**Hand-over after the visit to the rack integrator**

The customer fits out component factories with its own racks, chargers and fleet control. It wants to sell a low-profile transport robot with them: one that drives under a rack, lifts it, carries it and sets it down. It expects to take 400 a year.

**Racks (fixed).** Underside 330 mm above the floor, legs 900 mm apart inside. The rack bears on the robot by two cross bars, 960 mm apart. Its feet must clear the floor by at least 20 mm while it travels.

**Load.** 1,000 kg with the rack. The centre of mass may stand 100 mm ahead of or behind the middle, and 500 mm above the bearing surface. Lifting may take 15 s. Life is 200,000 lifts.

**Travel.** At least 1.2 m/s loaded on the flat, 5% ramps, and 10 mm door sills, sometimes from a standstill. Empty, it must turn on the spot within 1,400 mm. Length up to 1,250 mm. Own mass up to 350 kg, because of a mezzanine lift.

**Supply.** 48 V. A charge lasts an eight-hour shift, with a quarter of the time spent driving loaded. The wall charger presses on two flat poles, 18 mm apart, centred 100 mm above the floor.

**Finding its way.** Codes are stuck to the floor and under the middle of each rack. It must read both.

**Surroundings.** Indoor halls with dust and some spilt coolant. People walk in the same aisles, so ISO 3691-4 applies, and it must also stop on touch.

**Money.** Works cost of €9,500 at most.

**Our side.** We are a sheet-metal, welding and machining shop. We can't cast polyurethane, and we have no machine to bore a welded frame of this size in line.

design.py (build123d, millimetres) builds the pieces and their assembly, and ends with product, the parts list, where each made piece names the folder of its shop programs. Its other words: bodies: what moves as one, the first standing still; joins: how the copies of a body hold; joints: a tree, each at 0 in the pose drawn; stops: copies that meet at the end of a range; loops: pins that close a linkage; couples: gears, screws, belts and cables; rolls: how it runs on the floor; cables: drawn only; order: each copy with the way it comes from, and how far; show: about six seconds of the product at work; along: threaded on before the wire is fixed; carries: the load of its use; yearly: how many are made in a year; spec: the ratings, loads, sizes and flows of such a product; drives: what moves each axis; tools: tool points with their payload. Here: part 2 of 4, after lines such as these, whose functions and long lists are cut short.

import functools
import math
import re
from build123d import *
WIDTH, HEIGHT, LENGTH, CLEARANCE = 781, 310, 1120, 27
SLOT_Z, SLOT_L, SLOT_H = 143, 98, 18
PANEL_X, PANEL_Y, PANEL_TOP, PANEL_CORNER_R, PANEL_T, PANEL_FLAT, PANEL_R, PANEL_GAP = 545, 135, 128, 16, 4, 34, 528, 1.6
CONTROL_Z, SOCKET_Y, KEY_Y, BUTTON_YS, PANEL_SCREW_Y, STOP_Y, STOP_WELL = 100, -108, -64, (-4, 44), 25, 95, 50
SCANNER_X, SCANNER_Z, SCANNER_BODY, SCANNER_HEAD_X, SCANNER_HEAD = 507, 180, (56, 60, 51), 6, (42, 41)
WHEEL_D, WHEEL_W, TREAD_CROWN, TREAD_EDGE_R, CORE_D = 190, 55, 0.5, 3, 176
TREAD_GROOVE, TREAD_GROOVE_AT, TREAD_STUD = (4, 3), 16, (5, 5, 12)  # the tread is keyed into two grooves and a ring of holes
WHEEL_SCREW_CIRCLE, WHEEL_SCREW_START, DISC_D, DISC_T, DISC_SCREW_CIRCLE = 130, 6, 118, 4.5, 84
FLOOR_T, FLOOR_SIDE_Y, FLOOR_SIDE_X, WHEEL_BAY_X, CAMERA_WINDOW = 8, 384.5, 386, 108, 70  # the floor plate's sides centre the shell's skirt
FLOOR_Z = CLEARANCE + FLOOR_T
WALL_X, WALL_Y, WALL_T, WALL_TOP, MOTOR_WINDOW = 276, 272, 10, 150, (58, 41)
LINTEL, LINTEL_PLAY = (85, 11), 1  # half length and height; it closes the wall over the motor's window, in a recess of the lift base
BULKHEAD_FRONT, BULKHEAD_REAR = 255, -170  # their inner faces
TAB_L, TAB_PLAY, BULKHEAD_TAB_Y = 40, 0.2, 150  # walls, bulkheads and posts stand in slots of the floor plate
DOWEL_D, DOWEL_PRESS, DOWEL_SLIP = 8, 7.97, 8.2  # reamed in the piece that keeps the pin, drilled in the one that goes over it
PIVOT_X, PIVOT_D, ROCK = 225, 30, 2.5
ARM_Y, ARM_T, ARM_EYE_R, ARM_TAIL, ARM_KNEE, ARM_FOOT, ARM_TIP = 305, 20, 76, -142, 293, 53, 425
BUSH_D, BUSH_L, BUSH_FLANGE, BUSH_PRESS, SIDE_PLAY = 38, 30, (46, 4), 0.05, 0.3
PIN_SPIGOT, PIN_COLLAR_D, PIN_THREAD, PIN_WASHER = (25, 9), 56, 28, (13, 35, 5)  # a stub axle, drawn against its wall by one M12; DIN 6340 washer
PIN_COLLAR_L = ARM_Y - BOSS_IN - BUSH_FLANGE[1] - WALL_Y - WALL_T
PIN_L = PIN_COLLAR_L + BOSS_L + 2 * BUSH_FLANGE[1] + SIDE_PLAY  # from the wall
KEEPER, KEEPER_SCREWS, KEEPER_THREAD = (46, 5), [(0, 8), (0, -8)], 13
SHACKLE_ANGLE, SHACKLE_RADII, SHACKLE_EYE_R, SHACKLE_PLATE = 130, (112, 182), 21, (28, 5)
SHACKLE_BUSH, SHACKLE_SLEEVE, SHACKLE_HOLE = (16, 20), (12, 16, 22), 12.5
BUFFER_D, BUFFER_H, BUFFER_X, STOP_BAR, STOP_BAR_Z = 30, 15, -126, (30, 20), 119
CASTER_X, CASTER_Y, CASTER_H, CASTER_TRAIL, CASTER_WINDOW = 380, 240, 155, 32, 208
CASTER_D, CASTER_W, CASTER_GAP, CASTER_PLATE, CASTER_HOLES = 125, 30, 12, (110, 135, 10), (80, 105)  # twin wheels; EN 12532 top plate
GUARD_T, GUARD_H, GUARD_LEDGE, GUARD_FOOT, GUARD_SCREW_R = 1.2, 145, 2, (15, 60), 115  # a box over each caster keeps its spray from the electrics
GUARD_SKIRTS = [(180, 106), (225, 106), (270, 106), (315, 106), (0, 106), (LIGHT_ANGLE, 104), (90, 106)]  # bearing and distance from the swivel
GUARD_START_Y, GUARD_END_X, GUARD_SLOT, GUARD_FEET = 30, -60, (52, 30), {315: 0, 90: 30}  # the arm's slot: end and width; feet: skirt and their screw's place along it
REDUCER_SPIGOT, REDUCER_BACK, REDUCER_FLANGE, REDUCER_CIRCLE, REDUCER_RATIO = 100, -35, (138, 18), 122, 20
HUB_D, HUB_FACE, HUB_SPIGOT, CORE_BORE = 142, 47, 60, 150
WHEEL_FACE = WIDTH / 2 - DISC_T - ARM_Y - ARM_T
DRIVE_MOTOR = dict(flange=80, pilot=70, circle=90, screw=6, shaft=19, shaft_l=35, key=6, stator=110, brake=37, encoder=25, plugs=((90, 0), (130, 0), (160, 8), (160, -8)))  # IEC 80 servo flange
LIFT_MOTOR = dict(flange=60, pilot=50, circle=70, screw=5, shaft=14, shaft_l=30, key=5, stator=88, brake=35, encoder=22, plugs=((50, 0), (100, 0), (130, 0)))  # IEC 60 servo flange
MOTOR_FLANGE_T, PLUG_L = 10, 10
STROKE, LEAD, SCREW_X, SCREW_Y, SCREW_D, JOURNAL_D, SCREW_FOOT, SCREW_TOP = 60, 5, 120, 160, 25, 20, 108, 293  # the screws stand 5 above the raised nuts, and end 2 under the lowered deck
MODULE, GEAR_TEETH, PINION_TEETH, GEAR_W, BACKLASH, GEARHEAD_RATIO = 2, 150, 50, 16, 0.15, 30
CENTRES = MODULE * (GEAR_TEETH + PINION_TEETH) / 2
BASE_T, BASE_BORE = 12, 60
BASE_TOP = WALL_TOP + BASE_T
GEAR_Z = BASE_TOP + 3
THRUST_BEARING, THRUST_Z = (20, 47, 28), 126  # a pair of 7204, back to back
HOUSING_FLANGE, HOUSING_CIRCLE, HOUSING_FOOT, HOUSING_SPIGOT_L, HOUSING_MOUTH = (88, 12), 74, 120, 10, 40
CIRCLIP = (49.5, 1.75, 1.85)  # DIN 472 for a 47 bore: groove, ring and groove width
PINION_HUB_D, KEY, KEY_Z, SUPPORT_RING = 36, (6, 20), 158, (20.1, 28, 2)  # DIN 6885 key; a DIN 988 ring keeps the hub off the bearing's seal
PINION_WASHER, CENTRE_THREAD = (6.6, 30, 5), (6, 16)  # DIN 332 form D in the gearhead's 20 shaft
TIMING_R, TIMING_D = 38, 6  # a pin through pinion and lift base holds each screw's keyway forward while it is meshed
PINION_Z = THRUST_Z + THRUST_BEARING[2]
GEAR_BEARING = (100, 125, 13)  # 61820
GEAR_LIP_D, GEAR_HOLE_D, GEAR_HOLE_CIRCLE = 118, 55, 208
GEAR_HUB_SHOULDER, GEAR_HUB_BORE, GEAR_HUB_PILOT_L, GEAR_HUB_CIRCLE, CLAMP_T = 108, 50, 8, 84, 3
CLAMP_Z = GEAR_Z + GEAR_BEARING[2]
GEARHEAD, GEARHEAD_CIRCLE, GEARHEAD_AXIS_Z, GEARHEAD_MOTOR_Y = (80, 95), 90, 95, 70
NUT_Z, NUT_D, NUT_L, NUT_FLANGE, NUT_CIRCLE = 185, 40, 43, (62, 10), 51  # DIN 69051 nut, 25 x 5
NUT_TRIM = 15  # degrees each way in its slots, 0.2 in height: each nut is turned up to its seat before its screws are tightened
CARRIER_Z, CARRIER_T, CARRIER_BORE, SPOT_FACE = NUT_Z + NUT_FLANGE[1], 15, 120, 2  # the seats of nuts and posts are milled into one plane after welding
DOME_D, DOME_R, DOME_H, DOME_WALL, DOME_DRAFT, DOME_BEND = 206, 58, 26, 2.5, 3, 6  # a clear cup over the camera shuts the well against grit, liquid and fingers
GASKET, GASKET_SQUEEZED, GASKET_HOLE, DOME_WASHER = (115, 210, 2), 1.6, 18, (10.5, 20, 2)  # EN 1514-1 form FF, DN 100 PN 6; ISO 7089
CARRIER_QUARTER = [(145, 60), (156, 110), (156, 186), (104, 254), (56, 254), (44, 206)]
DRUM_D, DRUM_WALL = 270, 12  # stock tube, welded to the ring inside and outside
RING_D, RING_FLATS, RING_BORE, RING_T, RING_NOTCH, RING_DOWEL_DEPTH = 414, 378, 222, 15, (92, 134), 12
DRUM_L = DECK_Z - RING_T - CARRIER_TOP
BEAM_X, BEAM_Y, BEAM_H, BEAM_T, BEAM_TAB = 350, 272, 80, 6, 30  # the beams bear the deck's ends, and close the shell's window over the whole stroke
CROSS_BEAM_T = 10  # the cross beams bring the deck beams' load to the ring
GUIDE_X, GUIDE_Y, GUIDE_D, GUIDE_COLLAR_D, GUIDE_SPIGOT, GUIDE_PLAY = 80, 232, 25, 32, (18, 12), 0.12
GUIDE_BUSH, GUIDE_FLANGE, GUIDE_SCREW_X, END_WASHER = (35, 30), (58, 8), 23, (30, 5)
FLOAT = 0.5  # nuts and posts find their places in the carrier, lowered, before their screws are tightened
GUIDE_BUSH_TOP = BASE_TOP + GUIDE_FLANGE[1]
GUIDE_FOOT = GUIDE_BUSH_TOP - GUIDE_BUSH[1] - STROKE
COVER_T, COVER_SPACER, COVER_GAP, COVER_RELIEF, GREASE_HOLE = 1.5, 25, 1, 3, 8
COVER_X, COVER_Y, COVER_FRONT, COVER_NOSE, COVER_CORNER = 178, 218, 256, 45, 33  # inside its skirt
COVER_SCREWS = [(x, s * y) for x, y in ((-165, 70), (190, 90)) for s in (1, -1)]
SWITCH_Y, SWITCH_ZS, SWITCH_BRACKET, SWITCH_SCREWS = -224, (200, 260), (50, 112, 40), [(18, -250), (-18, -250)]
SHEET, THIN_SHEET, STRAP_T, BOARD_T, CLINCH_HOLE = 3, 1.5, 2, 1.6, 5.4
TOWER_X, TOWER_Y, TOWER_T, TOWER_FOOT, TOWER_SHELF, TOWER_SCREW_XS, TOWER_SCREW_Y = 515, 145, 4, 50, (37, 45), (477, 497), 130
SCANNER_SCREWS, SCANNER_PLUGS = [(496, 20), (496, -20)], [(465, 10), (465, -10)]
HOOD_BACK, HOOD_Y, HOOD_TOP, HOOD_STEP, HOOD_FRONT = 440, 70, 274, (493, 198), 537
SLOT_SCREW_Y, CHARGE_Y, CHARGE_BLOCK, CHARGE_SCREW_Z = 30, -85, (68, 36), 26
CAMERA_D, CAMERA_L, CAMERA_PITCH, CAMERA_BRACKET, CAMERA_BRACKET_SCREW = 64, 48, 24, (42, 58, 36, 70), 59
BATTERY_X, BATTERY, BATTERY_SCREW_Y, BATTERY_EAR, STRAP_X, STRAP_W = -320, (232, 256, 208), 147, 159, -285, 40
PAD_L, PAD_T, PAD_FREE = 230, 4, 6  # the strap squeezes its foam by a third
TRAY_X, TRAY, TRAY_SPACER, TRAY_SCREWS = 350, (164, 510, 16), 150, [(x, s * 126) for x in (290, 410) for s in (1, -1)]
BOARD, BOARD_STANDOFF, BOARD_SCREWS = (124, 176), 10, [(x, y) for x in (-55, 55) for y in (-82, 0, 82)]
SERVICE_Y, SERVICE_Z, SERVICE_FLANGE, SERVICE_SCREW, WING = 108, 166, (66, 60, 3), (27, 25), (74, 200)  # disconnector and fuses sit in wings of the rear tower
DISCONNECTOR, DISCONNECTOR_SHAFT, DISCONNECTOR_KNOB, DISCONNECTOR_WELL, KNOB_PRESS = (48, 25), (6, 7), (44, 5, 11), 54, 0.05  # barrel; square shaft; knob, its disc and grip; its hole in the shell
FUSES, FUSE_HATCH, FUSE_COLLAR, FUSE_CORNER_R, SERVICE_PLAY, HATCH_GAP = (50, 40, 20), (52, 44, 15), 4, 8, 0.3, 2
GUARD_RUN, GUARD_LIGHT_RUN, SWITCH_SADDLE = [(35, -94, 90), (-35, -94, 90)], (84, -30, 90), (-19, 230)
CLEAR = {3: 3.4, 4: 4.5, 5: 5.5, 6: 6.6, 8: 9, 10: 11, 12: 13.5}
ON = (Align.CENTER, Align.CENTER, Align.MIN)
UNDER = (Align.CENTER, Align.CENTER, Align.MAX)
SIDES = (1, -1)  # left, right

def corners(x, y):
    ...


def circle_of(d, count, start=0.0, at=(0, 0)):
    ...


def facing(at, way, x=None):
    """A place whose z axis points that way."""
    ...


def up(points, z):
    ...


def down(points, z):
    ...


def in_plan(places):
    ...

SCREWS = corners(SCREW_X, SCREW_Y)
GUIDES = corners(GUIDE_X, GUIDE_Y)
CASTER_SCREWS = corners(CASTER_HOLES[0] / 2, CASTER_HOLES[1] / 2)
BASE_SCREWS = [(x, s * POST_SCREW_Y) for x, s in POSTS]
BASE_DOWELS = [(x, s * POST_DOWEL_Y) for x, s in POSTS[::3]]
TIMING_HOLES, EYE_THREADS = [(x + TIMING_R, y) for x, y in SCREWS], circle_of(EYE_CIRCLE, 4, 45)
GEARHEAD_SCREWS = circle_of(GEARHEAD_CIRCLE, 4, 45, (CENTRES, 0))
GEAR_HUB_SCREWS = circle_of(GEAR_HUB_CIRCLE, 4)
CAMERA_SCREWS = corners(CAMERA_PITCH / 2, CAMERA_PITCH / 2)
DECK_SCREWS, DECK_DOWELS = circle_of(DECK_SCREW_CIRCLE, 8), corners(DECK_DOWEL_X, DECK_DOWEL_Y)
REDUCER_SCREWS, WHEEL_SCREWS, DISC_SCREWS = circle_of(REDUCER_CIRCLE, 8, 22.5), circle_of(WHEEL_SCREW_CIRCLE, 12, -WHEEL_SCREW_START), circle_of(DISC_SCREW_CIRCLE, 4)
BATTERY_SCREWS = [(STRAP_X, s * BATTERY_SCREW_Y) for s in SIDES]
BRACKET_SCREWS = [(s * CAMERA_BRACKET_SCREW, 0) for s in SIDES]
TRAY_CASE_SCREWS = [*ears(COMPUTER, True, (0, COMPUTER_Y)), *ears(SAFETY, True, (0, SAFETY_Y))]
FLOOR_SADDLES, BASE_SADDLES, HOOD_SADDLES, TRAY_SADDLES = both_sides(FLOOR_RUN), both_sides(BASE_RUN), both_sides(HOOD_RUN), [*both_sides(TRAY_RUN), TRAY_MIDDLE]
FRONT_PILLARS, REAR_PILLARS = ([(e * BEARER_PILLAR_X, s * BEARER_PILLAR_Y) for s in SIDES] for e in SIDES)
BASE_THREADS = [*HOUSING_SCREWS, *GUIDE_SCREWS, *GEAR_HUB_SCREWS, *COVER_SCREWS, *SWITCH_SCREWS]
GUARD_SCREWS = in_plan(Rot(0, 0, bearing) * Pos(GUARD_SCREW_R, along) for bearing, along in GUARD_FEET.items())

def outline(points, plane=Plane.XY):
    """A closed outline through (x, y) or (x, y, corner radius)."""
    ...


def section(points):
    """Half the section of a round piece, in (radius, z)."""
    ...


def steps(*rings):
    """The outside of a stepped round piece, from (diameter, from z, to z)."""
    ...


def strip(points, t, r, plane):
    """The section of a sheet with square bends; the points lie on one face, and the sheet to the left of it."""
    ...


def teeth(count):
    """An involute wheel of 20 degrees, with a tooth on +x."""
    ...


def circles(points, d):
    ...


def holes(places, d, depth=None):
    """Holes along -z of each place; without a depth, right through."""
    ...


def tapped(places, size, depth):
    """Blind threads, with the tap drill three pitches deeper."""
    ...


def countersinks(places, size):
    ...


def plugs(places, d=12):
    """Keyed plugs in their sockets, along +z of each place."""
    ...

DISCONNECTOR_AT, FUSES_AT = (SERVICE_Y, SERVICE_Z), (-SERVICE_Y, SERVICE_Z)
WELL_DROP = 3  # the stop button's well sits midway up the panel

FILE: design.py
def make_pivot_bush():
    """ISO 4379 flanged bush; the flange's back is at z = 0."""
    r, bore, (flange, t) = (BUSH_D + BUSH_PRESS) / 2, PIVOT_D / 2 + 0.01, BUSH_FLANGE
    with BuildPart() as p:
        revolve(section([(bore, t - BUSH_L), (r - 0.5, t - BUSH_L), (r, t + 1.5 - BUSH_L), (r, 0), (flange / 2, 0), (flange / 2, t), (bore + 0.5, t), (bore, t - 0.5)]))
    return p.part


# The pin's origin is on the face that meets the side wall
PIN_R, PIN_SPIGOT_R = PIVOT_D / 2 - 0.02, PIN_SPIGOT[0] / 2 - 0.02
PIN_INNER = [(PIN_SPIGOT_R - 1, -PIN_SPIGOT[1]), (PIN_SPIGOT_R, 1 - PIN_SPIGOT[1]), (PIN_SPIGOT_R, 0), (PIN_COLLAR_D / 2, 0)]
PIN_OUTER = [(PIN_R - 1, PIN_L), (PIN_R, PIN_L - 2), (PIN_R, PIN_COLLAR_L), (PIN_COLLAR_D / 2, PIN_COLLAR_L)]


def make_pivot_pin():
    with BuildPart() as p:
        revolve(section([(0, -PIN_SPIGOT[1]), *PIN_INNER, *PIN_OUTER[::-1], (0, PIN_L)]))
        tapped(down([(0, 0)], -PIN_SPIGOT[1]), 12, PIN_THREAD)
        tapped(up(KEEPER_SCREWS, PIN_L), 6, KEEPER_THREAD)
    return p.part


def make_keeper_plate():
    with BuildPart() as p:
        with BuildSketch():
            Circle(KEEPER[0] / 2)
            circles(KEEPER_SCREWS, CLEAR[6])
        extrude(amount=KEEPER[1])
    return p.part


SHACKLE_L = SHACKLE_RADII[1] - SHACKLE_RADII[0]


def make_shackle_plate():
    with BuildPart() as p:
        with BuildSketch():
            SlotCenterToCenter(SHACKLE_L, SHACKLE_PLATE[0])
            circles([(s * SHACKLE_L / 2, 0) for s in SIDES], SHACKLE_HOLE)
        extrude(amount=SHACKLE_PLATE[1])
    return p.part


def make_sleeve(bore, outside, length):
    """A plain bush or inner ring, about its middle."""
    r, half = outside / 2, length / 2
    with BuildPart() as p:
        revolve(section([(bore / 2, -half), (r - 0.5, -half), (r, 0.5 - half), (r, half - 0.5), (r - 0.5, half), (bore / 2, half)]))
    return p.part


def make_rocker_buffer():
    with BuildPart() as p:
        revolve(section([(0, -FLOOR_T), *steps((6, -FLOOR_T, 0), (BUFFER_D, 0, BUFFER_H)), (0, BUFFER_H)]))
    return p.part


CASTER_RACE, CASTER_AXLE, CASTER_CAMBER = (96, 8), (20, 28), 1.5
CASTER_UNDER = CASTER_H - CASTER_PLATE[2]
CASTER_CROWN, CASTER_TWIN = CASTER_UNDER - CASTER_RACE[1], (CASTER_GAP + CASTER_W) / 2


def make_caster_plate():
    with BuildPart() as p:
        with BuildSketch(Plane.XY.offset(CASTER_H)):
            RectangleRounded(*CASTER_PLATE[:2], 10)
            circles(CASTER_SCREWS, CLEAR[10])
        extrude(amount=-CASTER_PLATE[2])
        inner, top = CASTER_RACE[0] / 2 - 10, CASTER_UNDER
        revolve(section([(0, top), (inner, top), (inner, top - 4), (inner + 4, top - 4), (inner + 4, CASTER_CROWN), (0, CASTER_CROWN)]))  # kingpinless race
    return p.part


def make_caster_fork():
    """One web between the wheels, and their axle."""
    inner, top, r, foot, hub = CASTER_RACE[0] / 2 - 9.95, CASTER_UNDER - 0.05, CASTER_RACE[0] / 2, CASTER_D + 3, CASTER_D / 2 - 20
    (axle, cap), end = CASTER_AXLE, CASTER_GAP / 2 + CASTER_W + 0.1
    with BuildPart() as p:
        revolve(section([(0, CASTER_CROWN - 0.05), (inner + 4, CASTER_CROWN - 0.05), (inner + 4, top - 3.9), (inner, top - 3.9), (inner, top), (r, top), (r, foot), (0, foot)]))
        extrude(outline([(-44, foot + 1), (36, foot + 1), (14 - CASTER_TRAIL, hub, 16), (-24 - CASTER_TRAIL, hub, 16)], Plane.XZ), amount=CASTER_GAP / 2 - 1, both=True)
        with Locations(facing((-CASTER_TRAIL, 0, CASTER_D / 2), (0, 1, 0))):
            Cylinder(axle / 2, 2 * end)
            Cylinder(cap / 2, CASTER_GAP - 0.2)
            with Locations((0, 0, end + 1), (0, 0, -end - 1)):
                Cylinder(cap / 2, 2)
    return p.part


def make_caster_wheel():
    r, half, bore = CASTER_D / 2, CASTER_W / 2, CASTER_AXLE[0] / 2 + 0.03
    with BuildPart() as p:
        with BuildSketch(Plane.XZ) as s:
            with BuildLine():
                Polyline((r - CASTER_CAMBER, half), (bore, half), (bore, -half), (r - CASTER_CAMBER, -half))
                ThreePointArc((r - CASTER_CAMBER, -half), (r, 0), (r - CASTER_CAMBER, half))  # crowned tread
            make_face()
            fillet(s.vertices().group_by(Axis.X)[-1], 4)
        revolve()
    return p.part


def guard_roof():
    """The corners between the skirts, from the side wall round to the outer side."""
    sides = [(90, GUARD_START_Y), *((bearing, r - GUARD_LEDGE) for bearing, r in GUARD_SKIRTS), (0, GUARD_END_X)]
    lines = [(math.cos(math.radians(bearing)), math.sin(math.radians(bearing)), r) for bearing, r in sides]
    return [Vector(r * d - q * b, q * a - r * c) / (a * d - b * c) for (a, b, r), (c, d, q) in zip(lines, lines[1:])]


def make_left_caster_guard():
    """Its origin is on the swivel's axis, under the roof; it drops over the arm and stands on the floor plate."""
    t, rim, (slot_end, slot) = GUARD_T, guard_roof(), GUARD_SLOT
    inner, outer = (ARM_Y + ARM_T / 2 - CASTER_Y + s * slot / 2 for s in (-1, 1))
    roof = outline([*((p.X, p.Y) for p in rim), (GUARD_END_X, outer), (slot_end, outer), (slot_end, inner), (rim[0].X + slot, inner)])
    skirts, feet = [], []
    for a, b, (bearing, r) in zip(rim, rim[1:], GUARD_SKIRTS):
        relief = 3 * t * (bearing in GUARD_FEET)
        skirts.append((strip([(0, 0), (GUARD_LEDGE, 0), (GUARD_LEDGE, relief - GUARD_H)], t, t, Plane(a, (b - a).cross(Vector(0, 0, 1)), a - b)), b - a))
        if relief:
            feet.append(Rot(0, 0, bearing) * strip([(r, relief - GUARD_H), (r, -GUARD_H), (r + GUARD_FOOT[0], -GUARD_H)], t, t, Plane.XZ.offset(-GUARD_FEET[bearing])))
    with BuildPart() as p:
        extrude(roof, amount=t)
        for skirt, way in skirts:
            extrude(skirt, amount=way.length, dir=way)
        for foot in feet:
            extrude(foot, amount=GUARD_FOOT[1] / 2, both=True)
        holes(up(GUARD_SCREWS, t - GUARD_H), CLEAR[4], t)
        holes(up(in_plan([*GUARD_RUN, GUARD_LIGHT_RUN]), t), CLINCH_HOLE, t)
    return p.part


def make_right_caster_guard():
    left = make_left_caster_guard()
    with BuildPart() as p:
        add(left)
        mirror(about=Plane.XZ, mode=Mode.REPLACE)
    return p.part


# ---- Drive units; z runs outward along the axle

WHEEL_BACK = WHEEL_FACE - WHEEL_W
CORE_INSIDE = [(CORE_BORE / 2 + 1, WHEEL_BACK), (CORE_BORE / 2, WHEEL_BACK + 1), (CORE_BORE / 2, HUB_FACE), (HUB_SPIGOT / 2 + 1, HUB_FACE), (HUB_SPIGOT / 2, HUB_FACE + 1),
               (HUB_SPIGOT / 2, WHEEL_FACE - 0.5), (HUB_SPIGOT / 2 + 0.5, WHEEL_FACE)]
WHEEL_COUNTERBORE, WHEEL_MIDDLE = (9.5, 5.5), WHEEL_BACK + WHEEL_W / 2
GROOVE_ZS = [WHEEL_MIDDLE + s * TREAD_GROOVE_AT for s in (-1, 1)]
CORE_RIM = [(CORE_D / 2, WHEEL_BACK), *((CORE_D / 2 - depth, z + s * TREAD_GROOVE[0] / 2) for z in GROOVE_ZS for s in (-1, 1) for depth in (0, TREAD_GROOVE[1])[::-s]), (CORE_D / 2, WHEEL_FACE)]
TREAD_STUDS = [facing((x, y, WHEEL_MIDDLE), (x, y, 0), (0, 0, 1)) for x, y in circle_of(CORE_D, TREAD_STUD[2], 180 / TREAD_STUD[2])]


def make_wheel_core():
    with BuildPart() as p:
        revolve(section([*CORE_INSIDE, *CORE_RIM[::-1]]))
        holes(TREAD_STUDS, *TREAD_STUD[:2])
        with Locations(*up(WHEEL_SCREWS, WHEEL_FACE)):
            CounterBoreHole(CLEAR[5] / 2, WHEEL_COUNTERBORE[0] / 2, WHEEL_COUNTERBORE[1])
        holes(DISC_SCREWS, 5)
    return p.part


def make_tread():
    r, edge = WHEEL_D / 2, WHEEL_D / 2 - TREAD_CROWN  # a slight crown draws from the mould
    with BuildPart() as p:
        revolve(section([(edge, WHEEL_BACK, TREAD_EDGE_R), (r, WHEEL_MIDDLE), (edge, WHEEL_FACE, TREAD_EDGE_R), *CORE_RIM[::-1]]))
        with Locations(*[at * Pos(0, 0, 1) for at in TREAD_STUDS]):
            Cylinder(TREAD_STUD[0] / 2, TREAD_STUD[1] + 1, align=UNDER)
    return p.part


DISC_PILOT = (HUB_SPIGOT - 0.1, 2.5)


def make_hub_disc():
    r, (pilot, length) = DISC_D / 2, DISC_PILOT
    with BuildPart() as p:
        revolve(section([(0, -length), (pilot / 2 - 0.5, -length), (pilot / 2, 0.5 - length), (pilot / 2, 0), (r, 0), (r, DISC_T - 1), (r - 1, DISC_T), (0, DISC_T)]))
        countersinks(up(DISC_SCREWS, DISC_T), 5)
    return p.part


def motor_screws(motor):
    return circle_of(motor["circle"], 4, 45)


RING_GEAR_D, RING_GEAR_Z, SUN_HUB_D, SUN_D, INPUT_LIP = 76, (5, 36), 40, 16, 6


def make_reducer_housing():  # carries the ring gear
    flange, t = REDUCER_FLANGE
    with BuildPart() as p:
        revolve(section([(REDUCER_SPIGOT / 2 - 1, REDUCER_BACK), *steps((REDUCER_SPIGOT - 0.04, REDUCER_BACK + 1, 0), (flange, 0, t), (REDUCER_SPIGOT + 4, t, RING_GEAR_Z[1]), (RING_GEAR_D, *RING_GEAR_Z[::-1]),
                                                                          (SUN_HUB_D + 0.1, RING_GEAR_Z[0], REDUCER_BACK + INPUT_LIP), (SUN_HUB_D - 10, REDUCER_BACK + INPUT_LIP, REDUCER_BACK + 4), (DRIVE_MOTOR["pilot"] + 0.04, REDUCER_BACK + 4, REDUCER_BACK))]))
        holes(up(REDUCER_SCREWS, t), 8, t)
        holes(down(motor_screws(DRIVE_MOTOR), REDUCER_BACK), 6, 14)
    return p.part


def make_reducer_output():  # planet carrier and wheel hub
    skirt, floor = REDUCER_FLANGE[1] + 2, RING_GEAR_Z[1] + 0.1
    with BuildPart() as p:
        revolve(section([(0, 30), *steps((SUN_D + 1, 30, RING_GEAR_Z[0] + 0.1), (RING_GEAR_D - 0.1, RING_GEAR_Z[0] + 0.1, floor), (REDUCER_SPIGOT + 4.1, floor, skirt), (HUB_D, skirt, HUB_FACE), (HUB_SPIGOT - 0.04, HUB_FACE, WHEEL_FACE - 4)),
                         (HUB_SPIGOT / 2 - 1, WHEEL_FACE - 3), (0, WHEEL_FACE - 3)]))
        holes(up(WHEEL_SCREWS, HUB_FACE), 5, 15)
    return p.part


def motor_key_outline(motor):
    """The floor of the DIN 6885 keyway in a motor's shaft."""
    return Plane.YZ.offset(motor["shaft"] / 2 - motor["key"] / 2 - 0.5) * Pos(0, motor["shaft_l"] - 3 - KEY[1] / 2) * SlotOverall(KEY[1], motor["key"], rotation=90)


def hub_keyway(motor, face):
    with Locations((0, 0, face)):
        Box(motor["shaft"] / 2 + motor["key"] / 2 - 0.2, motor["key"] + 0.02, motor["shaft_l"] + 1, align=(Align.MIN, Align.CENTER, Align.MIN), mode=Mode.SUBTRACT)


def make_motor_key(motor):
    shape = motor_key_outline(motor)
    with BuildPart() as p:
        extrude(shape, amount=motor["key"])
    return p.part


def make_reducer_sun():  # with the keyed hub for the motor's shaft
    back, hub, bore = REDUCER_BACK + INPUT_LIP + 0.1, RING_GEAR_Z[0] - 0.1, DRIVE_MOTOR["shaft"] + 0.02
    with BuildPart() as p:
        revolve(section([(0, 1), *steps((bore, 1, back + 0.5)), (bore / 2 + 0.5, back), *steps((SUN_HUB_D, back, hub), (SUN_D, hub, 29.9)), (0, 29.9)]))
        hub_keyway(DRIVE_MOTOR, REDUCER_BACK)
    return p.part


# ---- Servo motors; the flange's face is at z = 0 and the shaft points to +z

REAR_SHAFT = 12


def motor_plug(motor, k):
    """Phases, brake, encoder and, on a wheel's motor, the encoder's isolated second channel."""
    back, aside = motor["plugs"][k]
    return facing((motor["flange"] / 2 - 1, aside, -back), (1, 0, 0))


def motor_body(motor, start):
    with BuildSketch() as s:
        RegularPolygon(motor["flange"] / 2 - 1, 8, major_radius=False, rotation=22.5)
    return Plane.XY.offset(-start) * s.sketch


def make_stator(motor):
    body = motor_body(motor, 0)
    with BuildPart() as p:
        with BuildSketch():
            RectangleRounded(motor["flange"], motor["flange"], 6)
            circles(motor_screws(motor), CLEAR[motor["screw"]])
        extrude(amount=-MOTOR_FLANGE_T)
        extrude(body, amount=-motor["stator"])
        Cylinder(motor["pilot"] / 2, 3, align=ON)
        plugs([motor_plug(motor, 0)], 18)
        holes([(0, 0, 3)], motor["shaft"] + 0.1, 25)
        holes([(0, 0, -18)], motor["flange"] / 2 + 1, motor["stator"] - 30)
        holes([(0, 0)], REAR_SHAFT + 0.1)
    return p.part


def make_rotor(motor):
    core, disc, code = -motor["stator"] + 12.1, -motor["stator"] - 8, -motor["stator"] - motor["brake"] - 8
    keyway = motor_key_outline(motor)
    with BuildPart() as p:
        revolve(section([(0, motor["shaft_l"]), (motor["shaft"] / 2 - 0.5, motor["shaft_l"]),
                         *steps((motor["shaft"], motor["shaft_l"] - 0.5, -18.1), (motor["flange"] / 2, -18.1, core), (REAR_SHAFT, core, disc), (0.65 * motor["flange"], disc, disc - 5), (REAR_SHAFT, disc - 5, code), (30, code, code - 2)), (0, code - 2)]))
        extrude(keyway, amount=motor["key"], mode=Mode.SUBTRACT)
    return p.part


def make_brake(motor):
    body = motor_body(motor, motor["stator"])
    with BuildPart() as p:
        extrude(body, amount=-motor["brake"])
        plugs([motor_plug(motor, 1)])
        holes([(0, 0, -motor["stator"] - 7.7)], 0.65 * motor["flange"] + 2, 5.6)
        holes([(0, 0, -motor["stator"])], REAR_SHAFT + 1, motor["brake"])
    return p.part


def make_encoder(motor):
    start = motor["stator"] + motor["brake"]
    body = motor_body(motor, start)
    with BuildPart() as p:
        extrude(body, amount=-motor["encoder"])
        chamfer(p.edges().group_by(Axis.Z)[0], 2)
        plugs([motor_plug(motor, k) for k in range(2, len(motor["plugs"]))])
        holes([(0, 0, -start)], 0.65 * motor["flange"], motor["encoder"] - 5)
    return p.part


# ---- Lift


def make_lift_base():
    with BuildPart() as p:
        with BuildSketch():
            with Locations(((BULKHEAD_FRONT + BULKHEAD_REAR) / 2, 0)):
                RectangleRounded(BULKHEAD_FRONT - BULKHEAD_REAR + 2 * WALL_T, 2 * (WALL_Y + WALL_T), 8)
            with Locations(*[(0, s * (WALL_Y + WALL_T)) for s in SIDES]):
                RectangleRounded(2 * (LINTEL[0] + 2 * LINTEL_PLAY), 2 * (WALL_T + LINTEL_PLAY), 2, mode=Mode.SUBTRACT)
            circles([*SCREWS, (CENTRES, 0), (0, 0)], BASE_BORE)
            circles(GUIDES, GUIDE_BUSH[0])
            circles(BASE_THREADS, 6)
            circles(in_plan(BASE_SADDLES), 4)
            circles(BASE_SCREWS, CLEAR[10])
            circles(BASE_DOWELS, DOWEL_SLIP)
            circles(TIMING_HOLES, TIMING_D)
        extrude(amount=BASE_T)
        countersinks(up(GEARHEAD_SCREWS, BASE_T), 6)
        countersinks(down(FRONT_PILLARS, 0), 8)
    return p.part


# The housing's origin is on the face that meets the lift base
SPIGOT_R, SEAT_R = BASE_BORE / 2 - 0.02, THRUST_BEARING[1] / 2
SEAT_FLOOR, SEAT_TOP, HOUSING_BOTTOM = THRUST_Z - WALL_TOP, PINION_Z - WALL_TOP, HOUSING_FOOT - WALL_TOP
HOUSING_UPPER = [(SPIGOT_R - 1, HOUSING_SPIGOT_L), (SPIGOT_R, HOUSING_SPIGOT_L - 1), (SPIGOT_R, 0), (HOUSING_FLANGE[0] / 2, 0), (HOUSING_FLANGE[0] / 2, -HOUSING_FLANGE[1])]
HOUSING_LOWER = [(BASE_BORE / 2 - 1, HOUSING_BOTTOM), (BASE_BORE / 2, HOUSING_BOTTOM + 1), (BASE_BORE / 2, -HOUSING_FLANGE[1])]
HOUSING_INSIDE = [(SEAT_R + 1, HOUSING_SPIGOT_L), (SEAT_R, HOUSING_SPIGOT_L - 1), (SEAT_R, SEAT_FLOOR), (HOUSING_MOUTH / 2, SEAT_FLOOR), (HOUSING_MOUTH / 2, HOUSING_BOTTOM)]


def make_bearing_housing():
    with BuildPart() as p:
        revolve(section([*HOUSING_UPPER, *HOUSING_LOWER[::-1], *HOUSING_INSIDE[::-1]]))
        holes([(0, 0, SEAT_TOP + CIRCLIP[2])], CIRCLIP[0], CIRCLIP[2])
        holes(circle_of(HOUSING_CIRCLE, 4, 45), CLEAR[6])
    return p.part


def make_bearing_ring(sizes, outer):
    """One ring of a ball bearing; the balls and shields go with the outer one."""
    bore, outside, width = sizes[0] / 2, sizes[1] / 2, sizes[2]
    race, shield = bore + 0.32 * (outside - bore), outside - 0.25 * (outside - bore)
    points = [(race + 0.02, 0.5), (shield, 0.5), (shield, 0), (outside, 0, 0.6), (outside, width, 0.6), (shield, width), (shield, width - 0.5), (race + 0.02, width - 0.5)]
    with BuildPart() as p:
        revolve(section(points if outer else [(bore, 0, 0.6), (race, 0), (race, width), (bore, width, 0.6)]))
    return p.part


def make_circlip():
    with BuildPart() as p:
        with BuildSketch():
            Circle(CIRCLIP[0] / 2)
            Circle(CIRCLIP[0] / 2 - 4, mode=Mode.SUBTRACT)
            Rectangle(CIRCLIP[0], 10, align=(Align.MIN, Align.CENTER), mode=Mode.SUBTRACT)
        extrude(amount=CIRCLIP[1])
    return p.part


KEY_FLOOR, KEY_TOP, GEAR_TOP = JOURNAL_D / 2 - 3.5, JOURNAL_D / 2 + 2.8, GEAR_Z + GEAR_W


def key_outline():
    return Plane.YZ.offset(KEY_FLOOR) * Pos(0, KEY_Z + KEY[1] / 2) * SlotOverall(KEY[1], KEY[0], rotation=90)


def make_key():
    shape = key_outline()
    with BuildPart() as p:
        extrude(shape, amount=KEY[0])
    return p.part


def make_ball_screw():
    keyway = key_outline()
    with BuildPart() as p:
        revolve(section([(0, SCREW_FOOT), (JOURNAL_D / 2 - 1, SCREW_FOOT), *steps((JOURNAL_D, SCREW_FOOT + 1, GEAR_TOP), (SCREW_D, GEAR_TOP, SCREW_TOP - 1)), (SCREW_D / 2 - 1, SCREW_TOP), (0, SCREW_TOP)]))
        extrude(keyway, amount=KEY[0], mode=Mode.SUBTRACT)
    return p.part


def make_ball_nut():
    with BuildPart() as p:
        revolve(section([*steps((NUT_FLANGE[0], 0, NUT_FLANGE[1]), (NUT_D, NUT_FLANGE[1], NUT_L - 1)), (NUT_D / 2 - 1, NUT_L), *steps((SCREW_D + 0.06, NUT_L, 0))]))
        holes(circle_of(NUT_CIRCLE, 4, 45), 6)
    return p.part


LOCKNUT_L = 16


def make_locknut():
    with BuildPart() as p:
        with BuildSketch():
            RegularPolygon(15, 6, major_radius=False)
        extrude(amount=9)
        Cylinder(SUPPORT_RING[1] / 2, LOCKNUT_L, align=ON)
        holes([(0, 0)], JOURNAL_D)
    return p.part


PINION_BORE_R, PINION_HUB_L = JOURNAL_D / 2 + 0.01, GEAR_Z - PINION_Z - SUPPORT_RING[2]
PINION_INSIDE = [(PINION_BORE_R + 0.5, GEAR_W), (PINION_BORE_R, GEAR_W - 0.5), (PINION_BORE_R, -PINION_HUB_L)]


def make_pinion():
    with BuildPart() as p:
        extrude(teeth(PINION_TEETH), amount=GEAR_W)
        Cylinder(PINION_HUB_D / 2, PINION_HUB_L, align=UNDER)
        revolve(section([(0, GEAR_W), *PINION_INSIDE, (0, -PINION_HUB_L)]), mode=Mode.SUBTRACT)
        Box(KEY_TOP, KEY[0] + 0.02, 4 * GEAR_W, align=(Align.MIN, Align.CENTER, Align.CENTER), mode=Mode.SUBTRACT)
        holes([(TIMING_R, 0)], TIMING_D)
    return p.part


GEAR_SEAT_R = GEAR_BEARING[1] / 2 - 0.02
GEAR_INSIDE = [(GEAR_SEAT_R + 0.5, 0), (GEAR_SEAT_R, 1), (GEAR_SEAT_R, GEAR_BEARING[2]), (GEAR_LIP_D / 2, GEAR_BEARING[2]), (GEAR_LIP_D / 2, GEAR_W)]


def make_central_gear():
    with BuildPart() as p:
        extrude(teeth(GEAR_TEETH), amount=GEAR_W)
        revolve(section([(0, 0), *GEAR_INSIDE, (0, GEAR_W)]), mode=Mode.SUBTRACT)
        holes(circle_of(GEAR_HOLE_CIRCLE, 6), GEAR_HOLE_D)
    return p.part


GEAR_HUB_H, GEAR_HUB_STEP = CLAMP_Z - BASE_TOP - 0.3, GEAR_Z - BASE_TOP  # short of the inner ring, so that the plate clamps it
GEAR_HUB_R = GEAR_BEARING[0] / 2 - 0.01  # g6: the inner ring stands still and is clamped, and only the turning outer ring is pressed
GEAR_HUB_UPPER = [(GEAR_HUB_R - 1, GEAR_HUB_H), (GEAR_HUB_R, GEAR_HUB_H - 1), (GEAR_HUB_R, GEAR_HUB_STEP), (GEAR_HUB_SHOULDER / 2, GEAR_HUB_STEP), (GEAR_HUB_SHOULDER / 2, 0)]
GEAR_HUB_LOWER = [(SPIGOT_R - 1, -GEAR_HUB_PILOT_L), (SPIGOT_R, 1 - GEAR_HUB_PILOT_L), (SPIGOT_R, 0)]


def make_gear_hub():
    with BuildPart() as p:
        revolve(section([*GEAR_HUB_UPPER, *GEAR_HUB_LOWER[::-1], *steps((GEAR_HUB_BORE, -GEAR_HUB_PILOT_L, GEAR_HUB_H))]))
        holes(GEAR_HUB_SCREWS, CLEAR[6])
    return p.part


def make_clamp_plate():
    """Clamps the central bearing's inner ring, and carries the upward camera."""
    with BuildPart() as p:
        with BuildSketch():
            Circle(GEAR_HUB_SHOULDER / 2)
            circles(GEAR_HUB_SCREWS, CLEAR[6])
            circles(CAMERA_SCREWS, CLEAR[4])
            circles([(0, 0)], 18)
        extrude(amount=CLAMP_T)
    return p.part

# The gearhead's origin is on the face that meets the lift base; its input points to +y
INPUT_Z, OUTPUT_WHEEL_D, INPUT_HUB_D = GEARHEAD_AXIS_Z - WALL_TOP, 50, 30
GEARHEAD_INPUT = facing((0, GEARHEAD_MOTOR_Y, INPUT_Z), (0, -1, 0))  # the motor's place on it


def make_gearhead_housing():
    side, depth = GEARHEAD
    with BuildPart() as p:
        with BuildSketch():
            RectangleRounded(side, side, 6)
        extrude(amount=-depth)
        Cylinder(SPIGOT_R, 3, align=ON)
        with BuildSketch(Plane(GEARHEAD_INPUT)):
            RectangleRounded(LIFT_MOTOR["flange"] + 2, LIFT_MOTOR["flange"] + 2, 6)
        extrude(amount=GEARHEAD_MOTOR_Y - side / 2)
        holes([(0, 0, 3)], SCREW_D + 0.1, 20)
        holes([(0, 0, -15)], OUTPUT_WHEEL_D + 0.2, depth - 25)
        holes(up(circle_of(GEARHEAD_CIRCLE, 4, 45), 0), 6, 14)
        inward = GEARHEAD_INPUT * Rot(180, 0, 0)
        holes([inward], LIFT_MOTOR["pilot"] + 0.04, 4)
        holes([inward], INPUT_HUB_D - 8, INPUT_LIP)
        holes([inward * Pos(0, 0, -INPUT_LIP)], INPUT_HUB_D + 0.1, GEARHEAD_MOTOR_Y - INPUT_LIP)
        holes([inward * Pos(x, y) for x, y in motor_screws(LIFT_MOTOR)], 5, 14)
    return p.part


def make_gearhead_shaft():
    keyway, end, foot = Pos(0, 0, -WALL_TOP) * key_outline(), GEAR_TOP - WALL_TOP - 0.5, 10.1 - GEARHEAD[1]
    with BuildPart() as p:
        revolve(section([(0, foot), *steps((OUTPUT_WHEEL_D, foot, -15.1), (SCREW_D, -15.1, PINION_Z - WALL_TOP), (JOURNAL_D, PINION_Z - WALL_TOP, end - 0.5)), (JOURNAL_D / 2 - 0.5, end), (0, end)]))
        extrude(keyway, amount=KEY[0], mode=Mode.SUBTRACT)
        holes([(0, 0, end)], *CENTRE_THREAD)
    return p.part


def make_gearhead_input():
    back, end, bore = INPUT_LIP + 0.1, GEARHEAD_MOTOR_Y - OUTPUT_WHEEL_D / 2 - 0.5, LIFT_MOTOR["shaft_l"] + 1
    with BuildPart() as p:
        revolve(section([(0, bore), *steps((LIFT_MOTOR["shaft"] + 0.02, bore, back + 0.5)), (LIFT_MOTOR["shaft"] / 2 + 0.5, back), *steps((INPUT_HUB_D, back, end)), (0, end)]))
        hub_keyway(LIFT_MOTOR, 0)
    return p.part


def make_guide_bush():
    """The flange's back is at z = 0."""
    (d, length), (flange, t) = GUIDE_BUSH, GUIDE_FLANGE
    with BuildPart() as p:
        revolve(section([(d / 2 - 1, t - length), *steps((d - 0.04, t - length + 1, 0), (flange, 0, t)), (GUIDE_D / 2 + 0.5, t), *steps((GUIDE_D, t - 0.5, t - length))]))
        holes([(s * GUIDE_SCREW_X, 0) for s in SIDES], CLEAR[6])
    return p.part


# The post's origin is on the face that meets the carrier; its collar and its lower washer are the lift's stops
GUIDE_R, GUIDE_END, GUIDE_COLLAR, GUIDE_SPIGOT_R, GUIDE_THREAD = (GUIDE_D - GUIDE_PLAY) / 2, GUIDE_FOOT - CARRIER_Z, GUIDE_BUSH_TOP - CARRIER_Z, GUIDE_SPIGOT[0] / 2, 23
GUIDE_LOWER = [(GUIDE_R - 1, GUIDE_END), (GUIDE_R, GUIDE_END + 2), (GUIDE_R, GUIDE_COLLAR), (GUIDE_COLLAR_D / 2, GUIDE_COLLAR)]
GUIDE_UPPER = [(GUIDE_SPIGOT_R - 1, GUIDE_SPIGOT[1]), (GUIDE_SPIGOT_R, GUIDE_SPIGOT[1] - 1), (GUIDE_SPIGOT_R, 0), (GUIDE_COLLAR_D / 2, 0)]


def make_guide_post():
    with BuildPart() as p:
        revolve(section([(0, GUIDE_END), *GUIDE_LOWER, *GUIDE_UPPER[::-1], (0, GUIDE_SPIGOT[1])]))
        tapped([*up([(0, 0)], GUIDE_SPIGOT[1]), *down([(0, 0)], GUIDE_END)], 10, GUIDE_THREAD)
    return p.part


def make_end_washer():
    with BuildPart() as p:
        Cylinder(END_WASHER[0] / 2, END_WASHER[1], align=ON)
        holes([(0, 0)], 10.5)
    return p.part


NUT_SEAT_D, POST_SEAT_D = NUT_FLANGE[0] + 2, GUIDE_COLLAR_D + 2


def carrier_outline():
    half = [*CARRIER_QUARTER, *((-x, y) for x, y in CARRIER_QUARTER[::-1])]
    return outline([(s * x, s * y, 12) for s in SIDES for x, y in half])


def make_carrier_plate():
    shape = carrier_outline()
    with BuildPart() as p:
        with BuildSketch():
            add(shape)
            circles([(0, 0)], CARRIER_BORE)
            circles(SCREWS, NUT_D + FLOAT)
            with Locations(*SCREWS), PolarLocations(0, 4, 45):
                SlotArc(Edge.make_circle(NUT_CIRCLE / 2, start_angle=-NUT_TRIM, end_angle=NUT_TRIM), CLEAR[6], mode=Mode.SUBTRACT)
            circles(GUIDES, GUIDE_SPIGOT[0] + FLOAT)
            circles(EYE_THREADS, 10)
        extrude(amount=CARRIER_T)
        holes(down(SCREWS, 0), NUT_SEAT_D, SPOT_FACE)
        holes(down(GUIDES, 0), POST_SEAT_D, SPOT_FACE)
    return p.part


def dome_section(wall):
    """The dome's outline from its rim to its axis, that far outside the forming tool."""
    lean = math.radians(DOME_DRAFT)
    radius = lambda z: DOME_R + wall / math.cos(lean) - z * math.tan(lean)
    return [(DOME_D / 2, wall), (radius(wall), wall, DOME_BEND + DOME_WALL - wall), (radius(DOME_H + wall), DOME_H + wall, DOME_BEND + wall), (0, DOME_H + wall)]


def make_camera_dome():
    with BuildPart() as p:
        revolve(section([*dome_section(0), *dome_section(DOME_WALL)[::-1]]))
        holes(EYE_THREADS, CLEAR[10])
    return p.part


def make_dome_gasket():
    with BuildPart() as p:
        with BuildSketch():
            Circle(GASKET[1] / 2)
            circles([(0, 0)], GASKET[0])
            circles(EYE_THREADS, GASKET_HOLE)
        extrude(amount=GASKET[2])
    return p.part


def make_carrier_drum():
    with BuildPart() as p:
        revolve(section(steps((DRUM_D, 0, DRUM_L), (DRUM_D - 2 * DRUM_WALL, DRUM_L, 0))))
    return p.part


def make_carrier_ring():
    x, y = RING_NOTCH
    with BuildPart() as p:
        with BuildSketch():
            Circle(RING_D / 2)
            Rectangle(RING_FLATS, RING_FLATS, mode=Mode.INTERSECT)  # the battery lifts out past one flat, and another keeps out of the upper sensor's field
            Circle(RING_BORE / 2, mode=Mode.SUBTRACT)
            with Locations(*corners(x + RING_D / 4, y + RING_D / 4)):  # room for the ball screws and for a key on their nuts' screws
                RectangleRounded(RING_D / 2, RING_D / 2, 8, mode=Mode.SUBTRACT)
            circles(DECK_SCREWS, 8)
            circles(DECK_DOWELS, DOWEL_PRESS)
        extrude(amount=RING_T)
    return p.part


# Both beams are drawn with their upper edge on y = 0; they are welded to the ring upside down, flush with it


def make_cross_beam():
    with BuildPart() as p:
        with BuildSketch(), Locations((0, -BEAM_H / 2)):
            Rectangle(2 * BEAM_Y, BEAM_H)
            Rectangle(2 * (BEAM_Y + BEAM_T), BEAM_TAB)
        extrude(amount=CROSS_BEAM_T)
    return p.part


def make_deck_beam():
    with BuildPart() as p:
        with BuildSketch(), Locations((0, -BEAM_H / 2)):
            RectangleRounded(2 * BEAM_X, BEAM_H, 3)
            with Locations(*[(e * (RING_FLATS + CROSS_BEAM_T) / 2, 0) for e in SIDES]):
                Rectangle(CROSS_BEAM_T + TAB_PLAY, BEAM_TAB + TAB_PLAY, mode=Mode.SUBTRACT)
        extrude(amount=BEAM_T)
    return p.part


def make_gear_cover():
    """Its skirt shuts the gears in, down to the lift base; the crown's underside is at z = 0."""
    t, depth = COVER_T, COVER_SPACER - COVER_GAP
    left = [(COVER_FRONT, COVER_NOSE), (COVER_X, COVER_Y), (COVER_CORNER - COVER_X, COVER_Y), (-COVER_X, COVER_Y - COVER_CORNER)]
    rim = [Vector(x, s * y) for s in SIDES for x, y in left[::s]]
    sides = [(Plane(a, (b - a).cross(Vector(0, 0, 1)), a - b), (b - a).length) for a, b in zip(rim, rim[1:] + rim[:1])]  # x outward, y up
    skirts = [(strip([(-2 * COVER_RELIEF, 0), (0, 0), (0, -depth)], t, t, side.offset(-COVER_RELIEF)), length - 2 * COVER_RELIEF) for side, length in sides]
    with BuildPart() as p:
        with BuildSketch():
            Polygon(*rim, align=None)
            offset(amount=-COVER_RELIEF, kind=Kind.INTERSECTION)
        extrude(amount=t)
        for (skirt, length), (side, _) in zip(skirts, sides):
            extrude(skirt, amount=length, dir=-side.z_dir)
        with Locations(*GUIDES):  # gaps in the skirt for the guide posts, and for their bushes' flanges
            Box(GUIDE_COLLAR_D + 4, GUIDE_COLLAR_D + 10, 2 * depth + t, mode=Mode.SUBTRACT)
            with Locations((0, 0, GUIDE_FLANGE[1] + COVER_GAP - COVER_SPACER)):
                Box(GUIDE_FLANGE[0], GUIDE_FLANGE[0], depth, align=UNDER, mode=Mode.SUBTRACT)
        for points, d in ((SCREWS, NUT_FLANGE[0] + 4), ([(0, 0)], GEAR_HUB_SHOULDER - 8), ([(CENTRES, 0)], PINION_WASHER[1] + 4), ([(MODULE * GEAR_TEETH / 2, 0)], GREASE_HOLE), (COVER_SCREWS, CLEAR[6])):
            holes(points, d)
    return p.part


SWITCH_THREAD = facing((SWITCH_SADDLE[0], -SHEET, SWITCH_SADDLE[1] - BASE_TOP), (0, -1, 0), (0, 0, -1))


def make_switch_bracket():
    """Its upright's inner face is at y = 0, and its foot points to -y."""
    width, height, foot = SWITCH_BRACKET
    with BuildPart() as p:
        extrude(strip([(-foot, 0), (0, 0), (0, height)], SHEET, SHEET, Plane.YZ), amount=width / 2, both=True)
        holes([(x, y - SWITCH_Y) for x, y in SWITCH_SCREWS], CLEAR[6])
        holes([facing((0, 0, z - BASE_TOP), (0, 1, 0)) for z in SWITCH_ZS], 12.5)
        holes([SWITCH_THREAD], 4, SHEET)
    return p.part


LIMIT_NOSE, LIMIT_TAIL, LIMIT_PLUG = 16, -11, 12
LIMIT_OUTLET = facing((LIMIT_PLUG / 4, 0, LIMIT_TAIL - LIMIT_PLUG / 2), (1, 0, 0))


def make_limit_switch():
    """Its angled plug leads the cable off along x, away from the deck beam."""
    with BuildPart() as p:
        revolve(section([(0, LIMIT_TAIL - LIMIT_PLUG), *steps((12, LIMIT_TAIL - LIMIT_PLUG, LIMIT_NOSE)), (0, LIMIT_NOSE)]))
        plugs([LIMIT_OUTLET], 8)
    return p.part


# ---- Brackets and trays

TOWER_TOP = SCANNER_Z - THIN_SHEET
CHARGE_SCREWS = [(CHARGE_Y, CONTROL_Z + s * CHARGE_SCREW_Z) for s in SIDES]
SLOT_SCREWS, SPACER_HOLES = [(s * SLOT_SCREW_Y, SLOT_Z) for s in SIDES], [(s * PANEL_SCREW_Y, CONTROL_Z) for s in SIDES]
STOP_AT, KEY_HOLE = (STOP_Y, CONTROL_Z - WELL_DROP), 10


def make_end_tower():
    """Carries a scanner, a panel and a stop button: x across, y up, z outward from its front face."""
    t, foot, (shelf, shelf_y), side = TOWER_T, TOWER_FOOT, TOWER_SHELF, Plane((0, 0, 0), (0, 1, 0), (1, 0, 0))
    shoulder = TOWER_TOP - 18
    half = [(TOWER_Y, 0), (TOWER_Y, shoulder - 30, 10), (shelf_y + 30, shoulder, 10), (shelf_y, shoulder, 3), (shelf_y, HEIGHT)]
    with BuildPart() as p:
        extrude(strip([(TOWER_TOP, -shelf), (TOWER_TOP, 0), (FLOOR_Z, 0), (FLOOR_Z, -foot)], t, t, side), amount=TOWER_Y, both=True)
        with BuildSketch():
            add(outline([*half, *((-x, *rest) for x, *rest in half[::-1])]))
            with Locations(((SOCKET_Y + KEY_Y) / 2, CONTROL_Z)):
                SlotOverall(KEY_Y - SOCKET_Y + 38, 36, mode=Mode.SUBTRACT)
            circles([(y, CONTROL_Z) for y in BUTTON_YS], 24)
            circles([STOP_AT], 22.3)
            circles([(0, SLOT_Z)], 16)
            circles(SLOT_SCREWS, CLEAR[4])
            circles(SPACER_HOLES, 4)
        extrude(amount=-foot, mode=Mode.INTERSECT)
        holes([facing((s * TOWER_SCREW_Y, FLOOR_Z + t, x - TOWER_X), (0, 1, 0)) for x in TOWER_SCREW_XS for s in SIDES], CLEAR[6], t)
        holes([facing((y, TOWER_TOP, x - TOWER_X), (0, 1, 0)) for x, y in SCANNER_SCREWS], CLEAR[5], t)
        holes([facing((y, FLOOR_Z + t, x - TOWER_X), (0, 1, 0)) for x, y in SCANNER_SCREWS], KEY_HOLE, t)  # for the driver
    return p.part


SERVICE_SCREWS = [(s * SERVICE_SCREW[0], s * SERVICE_SCREW[1]) for s in SIDES]
SERVICE_THREADS = [(at[0] + x, at[1] + y) for at in (DISCONNECTOR_AT, FUSES_AT) for x, y in SERVICE_SCREWS]


def make_rear_tower():
    """The end tower with a wing on each side of the scanner's hood, for the disconnector and the fuse block."""
    tower, (inner, top) = make_end_tower(), WING
    wings = [outline([(s * inner, PANEL_TOP - 8), (s * TOWER_Y, PANEL_TOP - 8), (s * TOWER_Y, top, 5), (s * inner, top, 5)]) for s in SIDES]
    with BuildPart() as p:
        add(tower)
        for wing in wings:
            extrude(wing, amount=-TOWER_T)
        holes(up(CHARGE_SCREWS, 0), CLEAR[4], TOWER_T)
        with BuildSketch():
            with Locations(DISCONNECTOR_AT):
                Circle(DISCONNECTOR[0] / 2 + SERVICE_PLAY)
            with Locations(FUSES_AT):
                RectangleRounded(FUSES[0] + 2 * SERVICE_PLAY, FUSES[1] + 2 * SERVICE_PLAY, FUSE_CORNER_R)
        extrude(amount=-TOWER_T, mode=Mode.SUBTRACT)
        holes(up(SERVICE_THREADS, 0), 4, TOWER_T)
    return p.part


def make_scanner_hood():
    """Closes the scanner's notch from inside; its origin is under the scanner."""
    t, back, front, height = THIN_SHEET, HOOD_BACK - SCANNER_X, HOOD_FRONT - SCANNER_X, HOOD_TOP - TOWER_TOP
    step, low, start = HOOD_STEP[0] - SCANNER_X, HOOD_STEP[1] - TOWER_TOP, back + 3 * t
    with BuildPart() as p:
        extrude(strip([(-HOOD_Y - t, height), (-HOOD_Y - t, 0), (HOOD_Y + t, 0), (HOOD_Y + t, height)], t, t, Plane.YZ.offset(start)), amount=front - start)
        extrude(outline([(step, low, 3), (front + 1, low), (front + 1, height), (step, height)], Plane.XZ), amount=2 * HOOD_Y, both=True, mode=Mode.SUBTRACT)
        extrude(strip([(back, height), (back, 0), (0, 0)], t, t, Plane.XZ), amount=HOOD_Y - 2 * t, both=True)
        holes([(x - SCANNER_X, y) for x, y in SCANNER_SCREWS], CLEAR[5])
        holes(in_plan(HOOD_SADDLES), CLINCH_HOLE)
        with BuildSketch():
            with Locations((SCANNER_PLUGS[0][0] - SCANNER_X, 0)):
                SlotOverall(36, 16, rotation=90)
        extrude(amount=t, mode=Mode.SUBTRACT)
    return p.part


def hat(half, height, reach, t):
    """A hat section whose crown's underside is at z = 0."""
    return [(-reach, -height), (-half, -height), (-half, 0), (half, 0), (half, -height), (reach, -height)], t, t


def make_camera_bracket():
    half, height, width, reach = CAMERA_BRACKET
    with BuildPart() as p:
        extrude(strip(*hat(half, height, reach, STRAP_T), Plane.XZ), amount=width, both=True)
        holes(CAMERA_SCREWS, CLEAR[4])
        holes([(0, 0)], 18)
        holes(BRACKET_SCREWS, CLEAR[5])
    return p.part


def make_battery_tray():
    half, t = BATTERY[0] / 2 + STRAP_T + 1, STRAP_T
    with BuildPart() as p:
        extrude(strip([(-half, 30), (-half, 0), (half, 0), (half, 30)], t, t, Plane.XZ), amount=BATTERY[1] / 2, both=True)
        with BuildSketch(), Locations((STRAP_X - BATTERY_X, 0)):
            RectangleRounded(STRAP_W, 2 * BATTERY_EAR, 4)
        extrude(amount=t)
        holes([(x - BATTERY_X, y) for x, y in BATTERY_SCREWS], CLEAR[6])
    return p.part


def make_battery_strap():
    with BuildPart() as p:
        extrude(strip(*hat(BATTERY[1] / 2 + 1, BATTERY[2] + PAD_T, BATTERY_EAR, STRAP_T), Plane.YZ), amount=STRAP_W / 2, both=True)
        holes([(0, y) for _, y in BATTERY_SCREWS], CLEAR[6])
    return p.part


def make_battery_pad():
    with BuildPart() as p:
        Box(STRAP_W, PAD_L, PAD_FREE, align=UNDER)
    return p.part


def make_electronics_tray():
    half, lip = TRAY[0] / 2, TRAY[2]
    with BuildPart() as p:
        extrude(strip([(-half, lip), (-half, 0), (half, 0), (half, lip)], SHEET, SHEET, Plane.XZ), amount=TRAY[1] / 2, both=True)
        holes([(x - TRAY_X, y) for x, y in TRAY_SCREWS], CLEAR[6])
        holes(BOARD_SCREWS, 4.2)
        holes(TRAY_CASE_SCREWS + in_plan(TRAY_SADDLES), CLINCH_HOLE)
    return p.part


def make_interface_board():
    with BuildPart() as p:
        with BuildSketch():
            RectangleRounded(*BOARD, 3)
            circles(BOARD_SCREWS, 3.2)
        extrude(amount=BOARD_T)
    return p.part


# ---- Bought electrics

SCANNER_HEAD_Z, SCANNER_SOCKET_Z = SCANNER_BODY[2], 6


def make_scanner_body():
    length, width, height = SCANNER_BODY
    with BuildPart() as p:
        Box(length, width, height, align=ON)
        fillet(p.edges().filter_by(Axis.Z), 3)
        with Locations((length / 2, 0, 28)):  # display window
            Box(2, 36, 14, mode=Mode.SUBTRACT)
        with Locations((-length / 2, 0, SCANNER_SOCKET_Z)):  # socket block
            Box(22, 36, 18, align=(Align.MAX, Align.CENTER, Align.MIN))
        plugs(down([(x - SCANNER_X, y) for x, y in SCANNER_PLUGS], SCANNER_SOCKET_Z))
        holes(down([(x - SCANNER_X, y) for x, y in SCANNER_SCREWS], 0), 5, 10)
    return p.part


def make_scanner_head():
    d, height = SCANNER_HEAD
    with BuildPart() as p:
        revolve(section([(0, 0), *steps((d, 0, 4), (d - 2, 4, height - 5)), (d / 2, height - 5), (d / 2, height, 1.5), (0, height)]))
    return p.part


def make_depth_camera():
    with BuildPart() as p:
        with BuildSketch():
            SlotOverall(SLOT_L + 2, SLOT_H + 8)
        extrude(amount=24)
        for x, d in ((-32, 11), (-12, 7), (12, 7), (32, 11)):  # lenses and projector
            holes([(x, 0, 24)], d, 1)
        plugs(down([(0, 0)], 0))
        holes(down([(x, 0) for x, _ in SLOT_SCREWS], 0), 4, 9)
    return p.part


def make_sounder():
    with BuildPart() as p:
        with BuildSketch():
            RectangleRounded(SLOT_L - 8, SLOT_H + 10, 6)
        extrude(amount=22)
        with GridLocations(8, 0, 9, 1), Locations((0, 0, 22)):
            Box(3, SLOT_H, 4, mode=Mode.SUBTRACT)
        plugs(down([(0, 0)], 0))
        holes(down([(x, 0) for x, _ in SLOT_SCREWS], 0), 4, 9)
    return p.part


CHARGE_DEPTH, CHARGE_POLE, CHARGE_CONTACT, CHARGE_SINK = 34, 9, (58, 11, 8), 5


def make_charge_block():
    with BuildPart() as p:
        with BuildSketch():
            RectangleRounded(CHARGE_BLOCK[0], 2 * CHARGE_SCREW_Z + 12, 4)
        extrude(amount=10)
        with BuildSketch():
            RectangleRounded(CHARGE_BLOCK[0] - 2, CHARGE_BLOCK[1], 3)
        extrude(amount=CHARGE_DEPTH)
        with Locations(*[(0, s * CHARGE_POLE, CHARGE_DEPTH - CHARGE_SINK) for s in SIDES]):
            Box(*CHARGE_CONTACT, align=ON, mode=Mode.SUBTRACT)
        plugs(down([(0, 0)], 0), 20)
        holes(down([(0, z - CONTROL_Z) for _, z in CHARGE_SCREWS], 0), 4, 9)
    return p.part


def make_charge_contact():
    with BuildPart() as p:
        Box(*CHARGE_CONTACT, align=ON)
        chamfer(p.edges().group_by(Axis.Z)[-1], 1)
    return p.part


STOP_STEM, STOP_TAIL, CONTROL_TAIL, TERMINAL = 24, -38, -28, 3


def make_stop_button():
    with BuildPart() as p:
        revolve(section([(0, STOP_TAIL), *steps((20, STOP_TAIL, -16), (22, -16, 0), (40, 0, 12), (24, 12, STOP_STEM)), (0, STOP_STEM)]))
    return p.part


def make_stop_cap():
    with BuildPart() as p:
        revolve(section([(0, 0), (16.5, 0, 1), (16.5, 14, 4), (0, 14)]))
    return p.part


def make_control(thread, bezel, height, face, sunk):
    """A panel control with its bezel on z = 0; its face is sunk into the bezel, or stands out of it."""
    with BuildPart() as p:
        revolve(section([(0, CONTROL_TAIL), *steps((thread - 3, CONTROL_TAIL, -14), (thread, -14, 0)), (bezel / 2, 0), (bezel / 2, height, 0.8), *steps((face, height, height - sunk)), (0, height - sunk)]))
    return p.part


def make_code_camera():
    r = CAMERA_D / 2
    with BuildPart() as p:
        revolve(section([(0, 0), (r, 0), (r, CAMERA_L, 2), *steps((CAMERA_D - 8, CAMERA_L, CAMERA_L - 2), (30, CAMERA_L - 2, CAMERA_L), (22, CAMERA_L, CAMERA_L - 5)), (0, CAMERA_L - 5)]))  # ring light round the lens
        plugs(down([(0, 0)], 0))
        holes(down(CAMERA_SCREWS, 0), 4, 9)
    return p.part


BATTERY_PLUGS = [(-80, -1), (-80, 1), (72, 1), (102, -1), (-45, -1), (72, -1)]  # plus, minus, charge, management, auxiliary outlet and hand charger: x and side
BATTERY_PLUG_Z = 190


def make_battery():
    with BuildPart() as p:
        Box(*BATTERY, align=ON)
        fillet(p.edges().group_by(Axis.Z)[-1] + p.edges().filter_by(Axis.Z), 4)
        plugs([facing((x, s * BATTERY[1] / 2, BATTERY_PLUG_Z), (0, s, 0)) for x, s in BATTERY_PLUGS], 24)
        with Locations(*[(s * 85, 0, BATTERY[2]) for s in SIDES]):  # grips
            Box(30, 110, 40, mode=Mode.SUBTRACT)
    return p.part


EAR_T, EAR_W = 3, 20
DRIVER_PLUGS = [(-20, 0), (-50, 0), (10, -20), (10, 20), (45, 0), (-35, 22)]  # motor, encoder, CAN and safe stop in and out, 48 V, brake
SAFETY_PLUGS = [(x, y) for x in (-36, -12, 12, 36) for y in (-48, -16, 16, 48)][:15]
COMPUTER_PLUGS = [(y, z) for z in (22, 40) for y in (-45, -15, 15, 45)]
CONTACTOR_PLUGS, CONVERTER_PLUGS = [(10, 5), (-15, -15), (-15, 17)], [(-20, 0), (15, -25)]  # in, out and coil; in and out
BRAKE_PLUGS = [(0, y) for y in (27, 9, -9, -27)]  # left brake, controller, release switch, right brake
DISCONNECTOR_PLUGS = corners(11, 11)  # the battery's outlet and its plus, in; its plus and its outlet, out
FUSE_PLUGS = [(-8, 9), (8, 9), (-16, -9), (0, -9), (16, -9)]  # minus and plus bars; left, lift and right branches
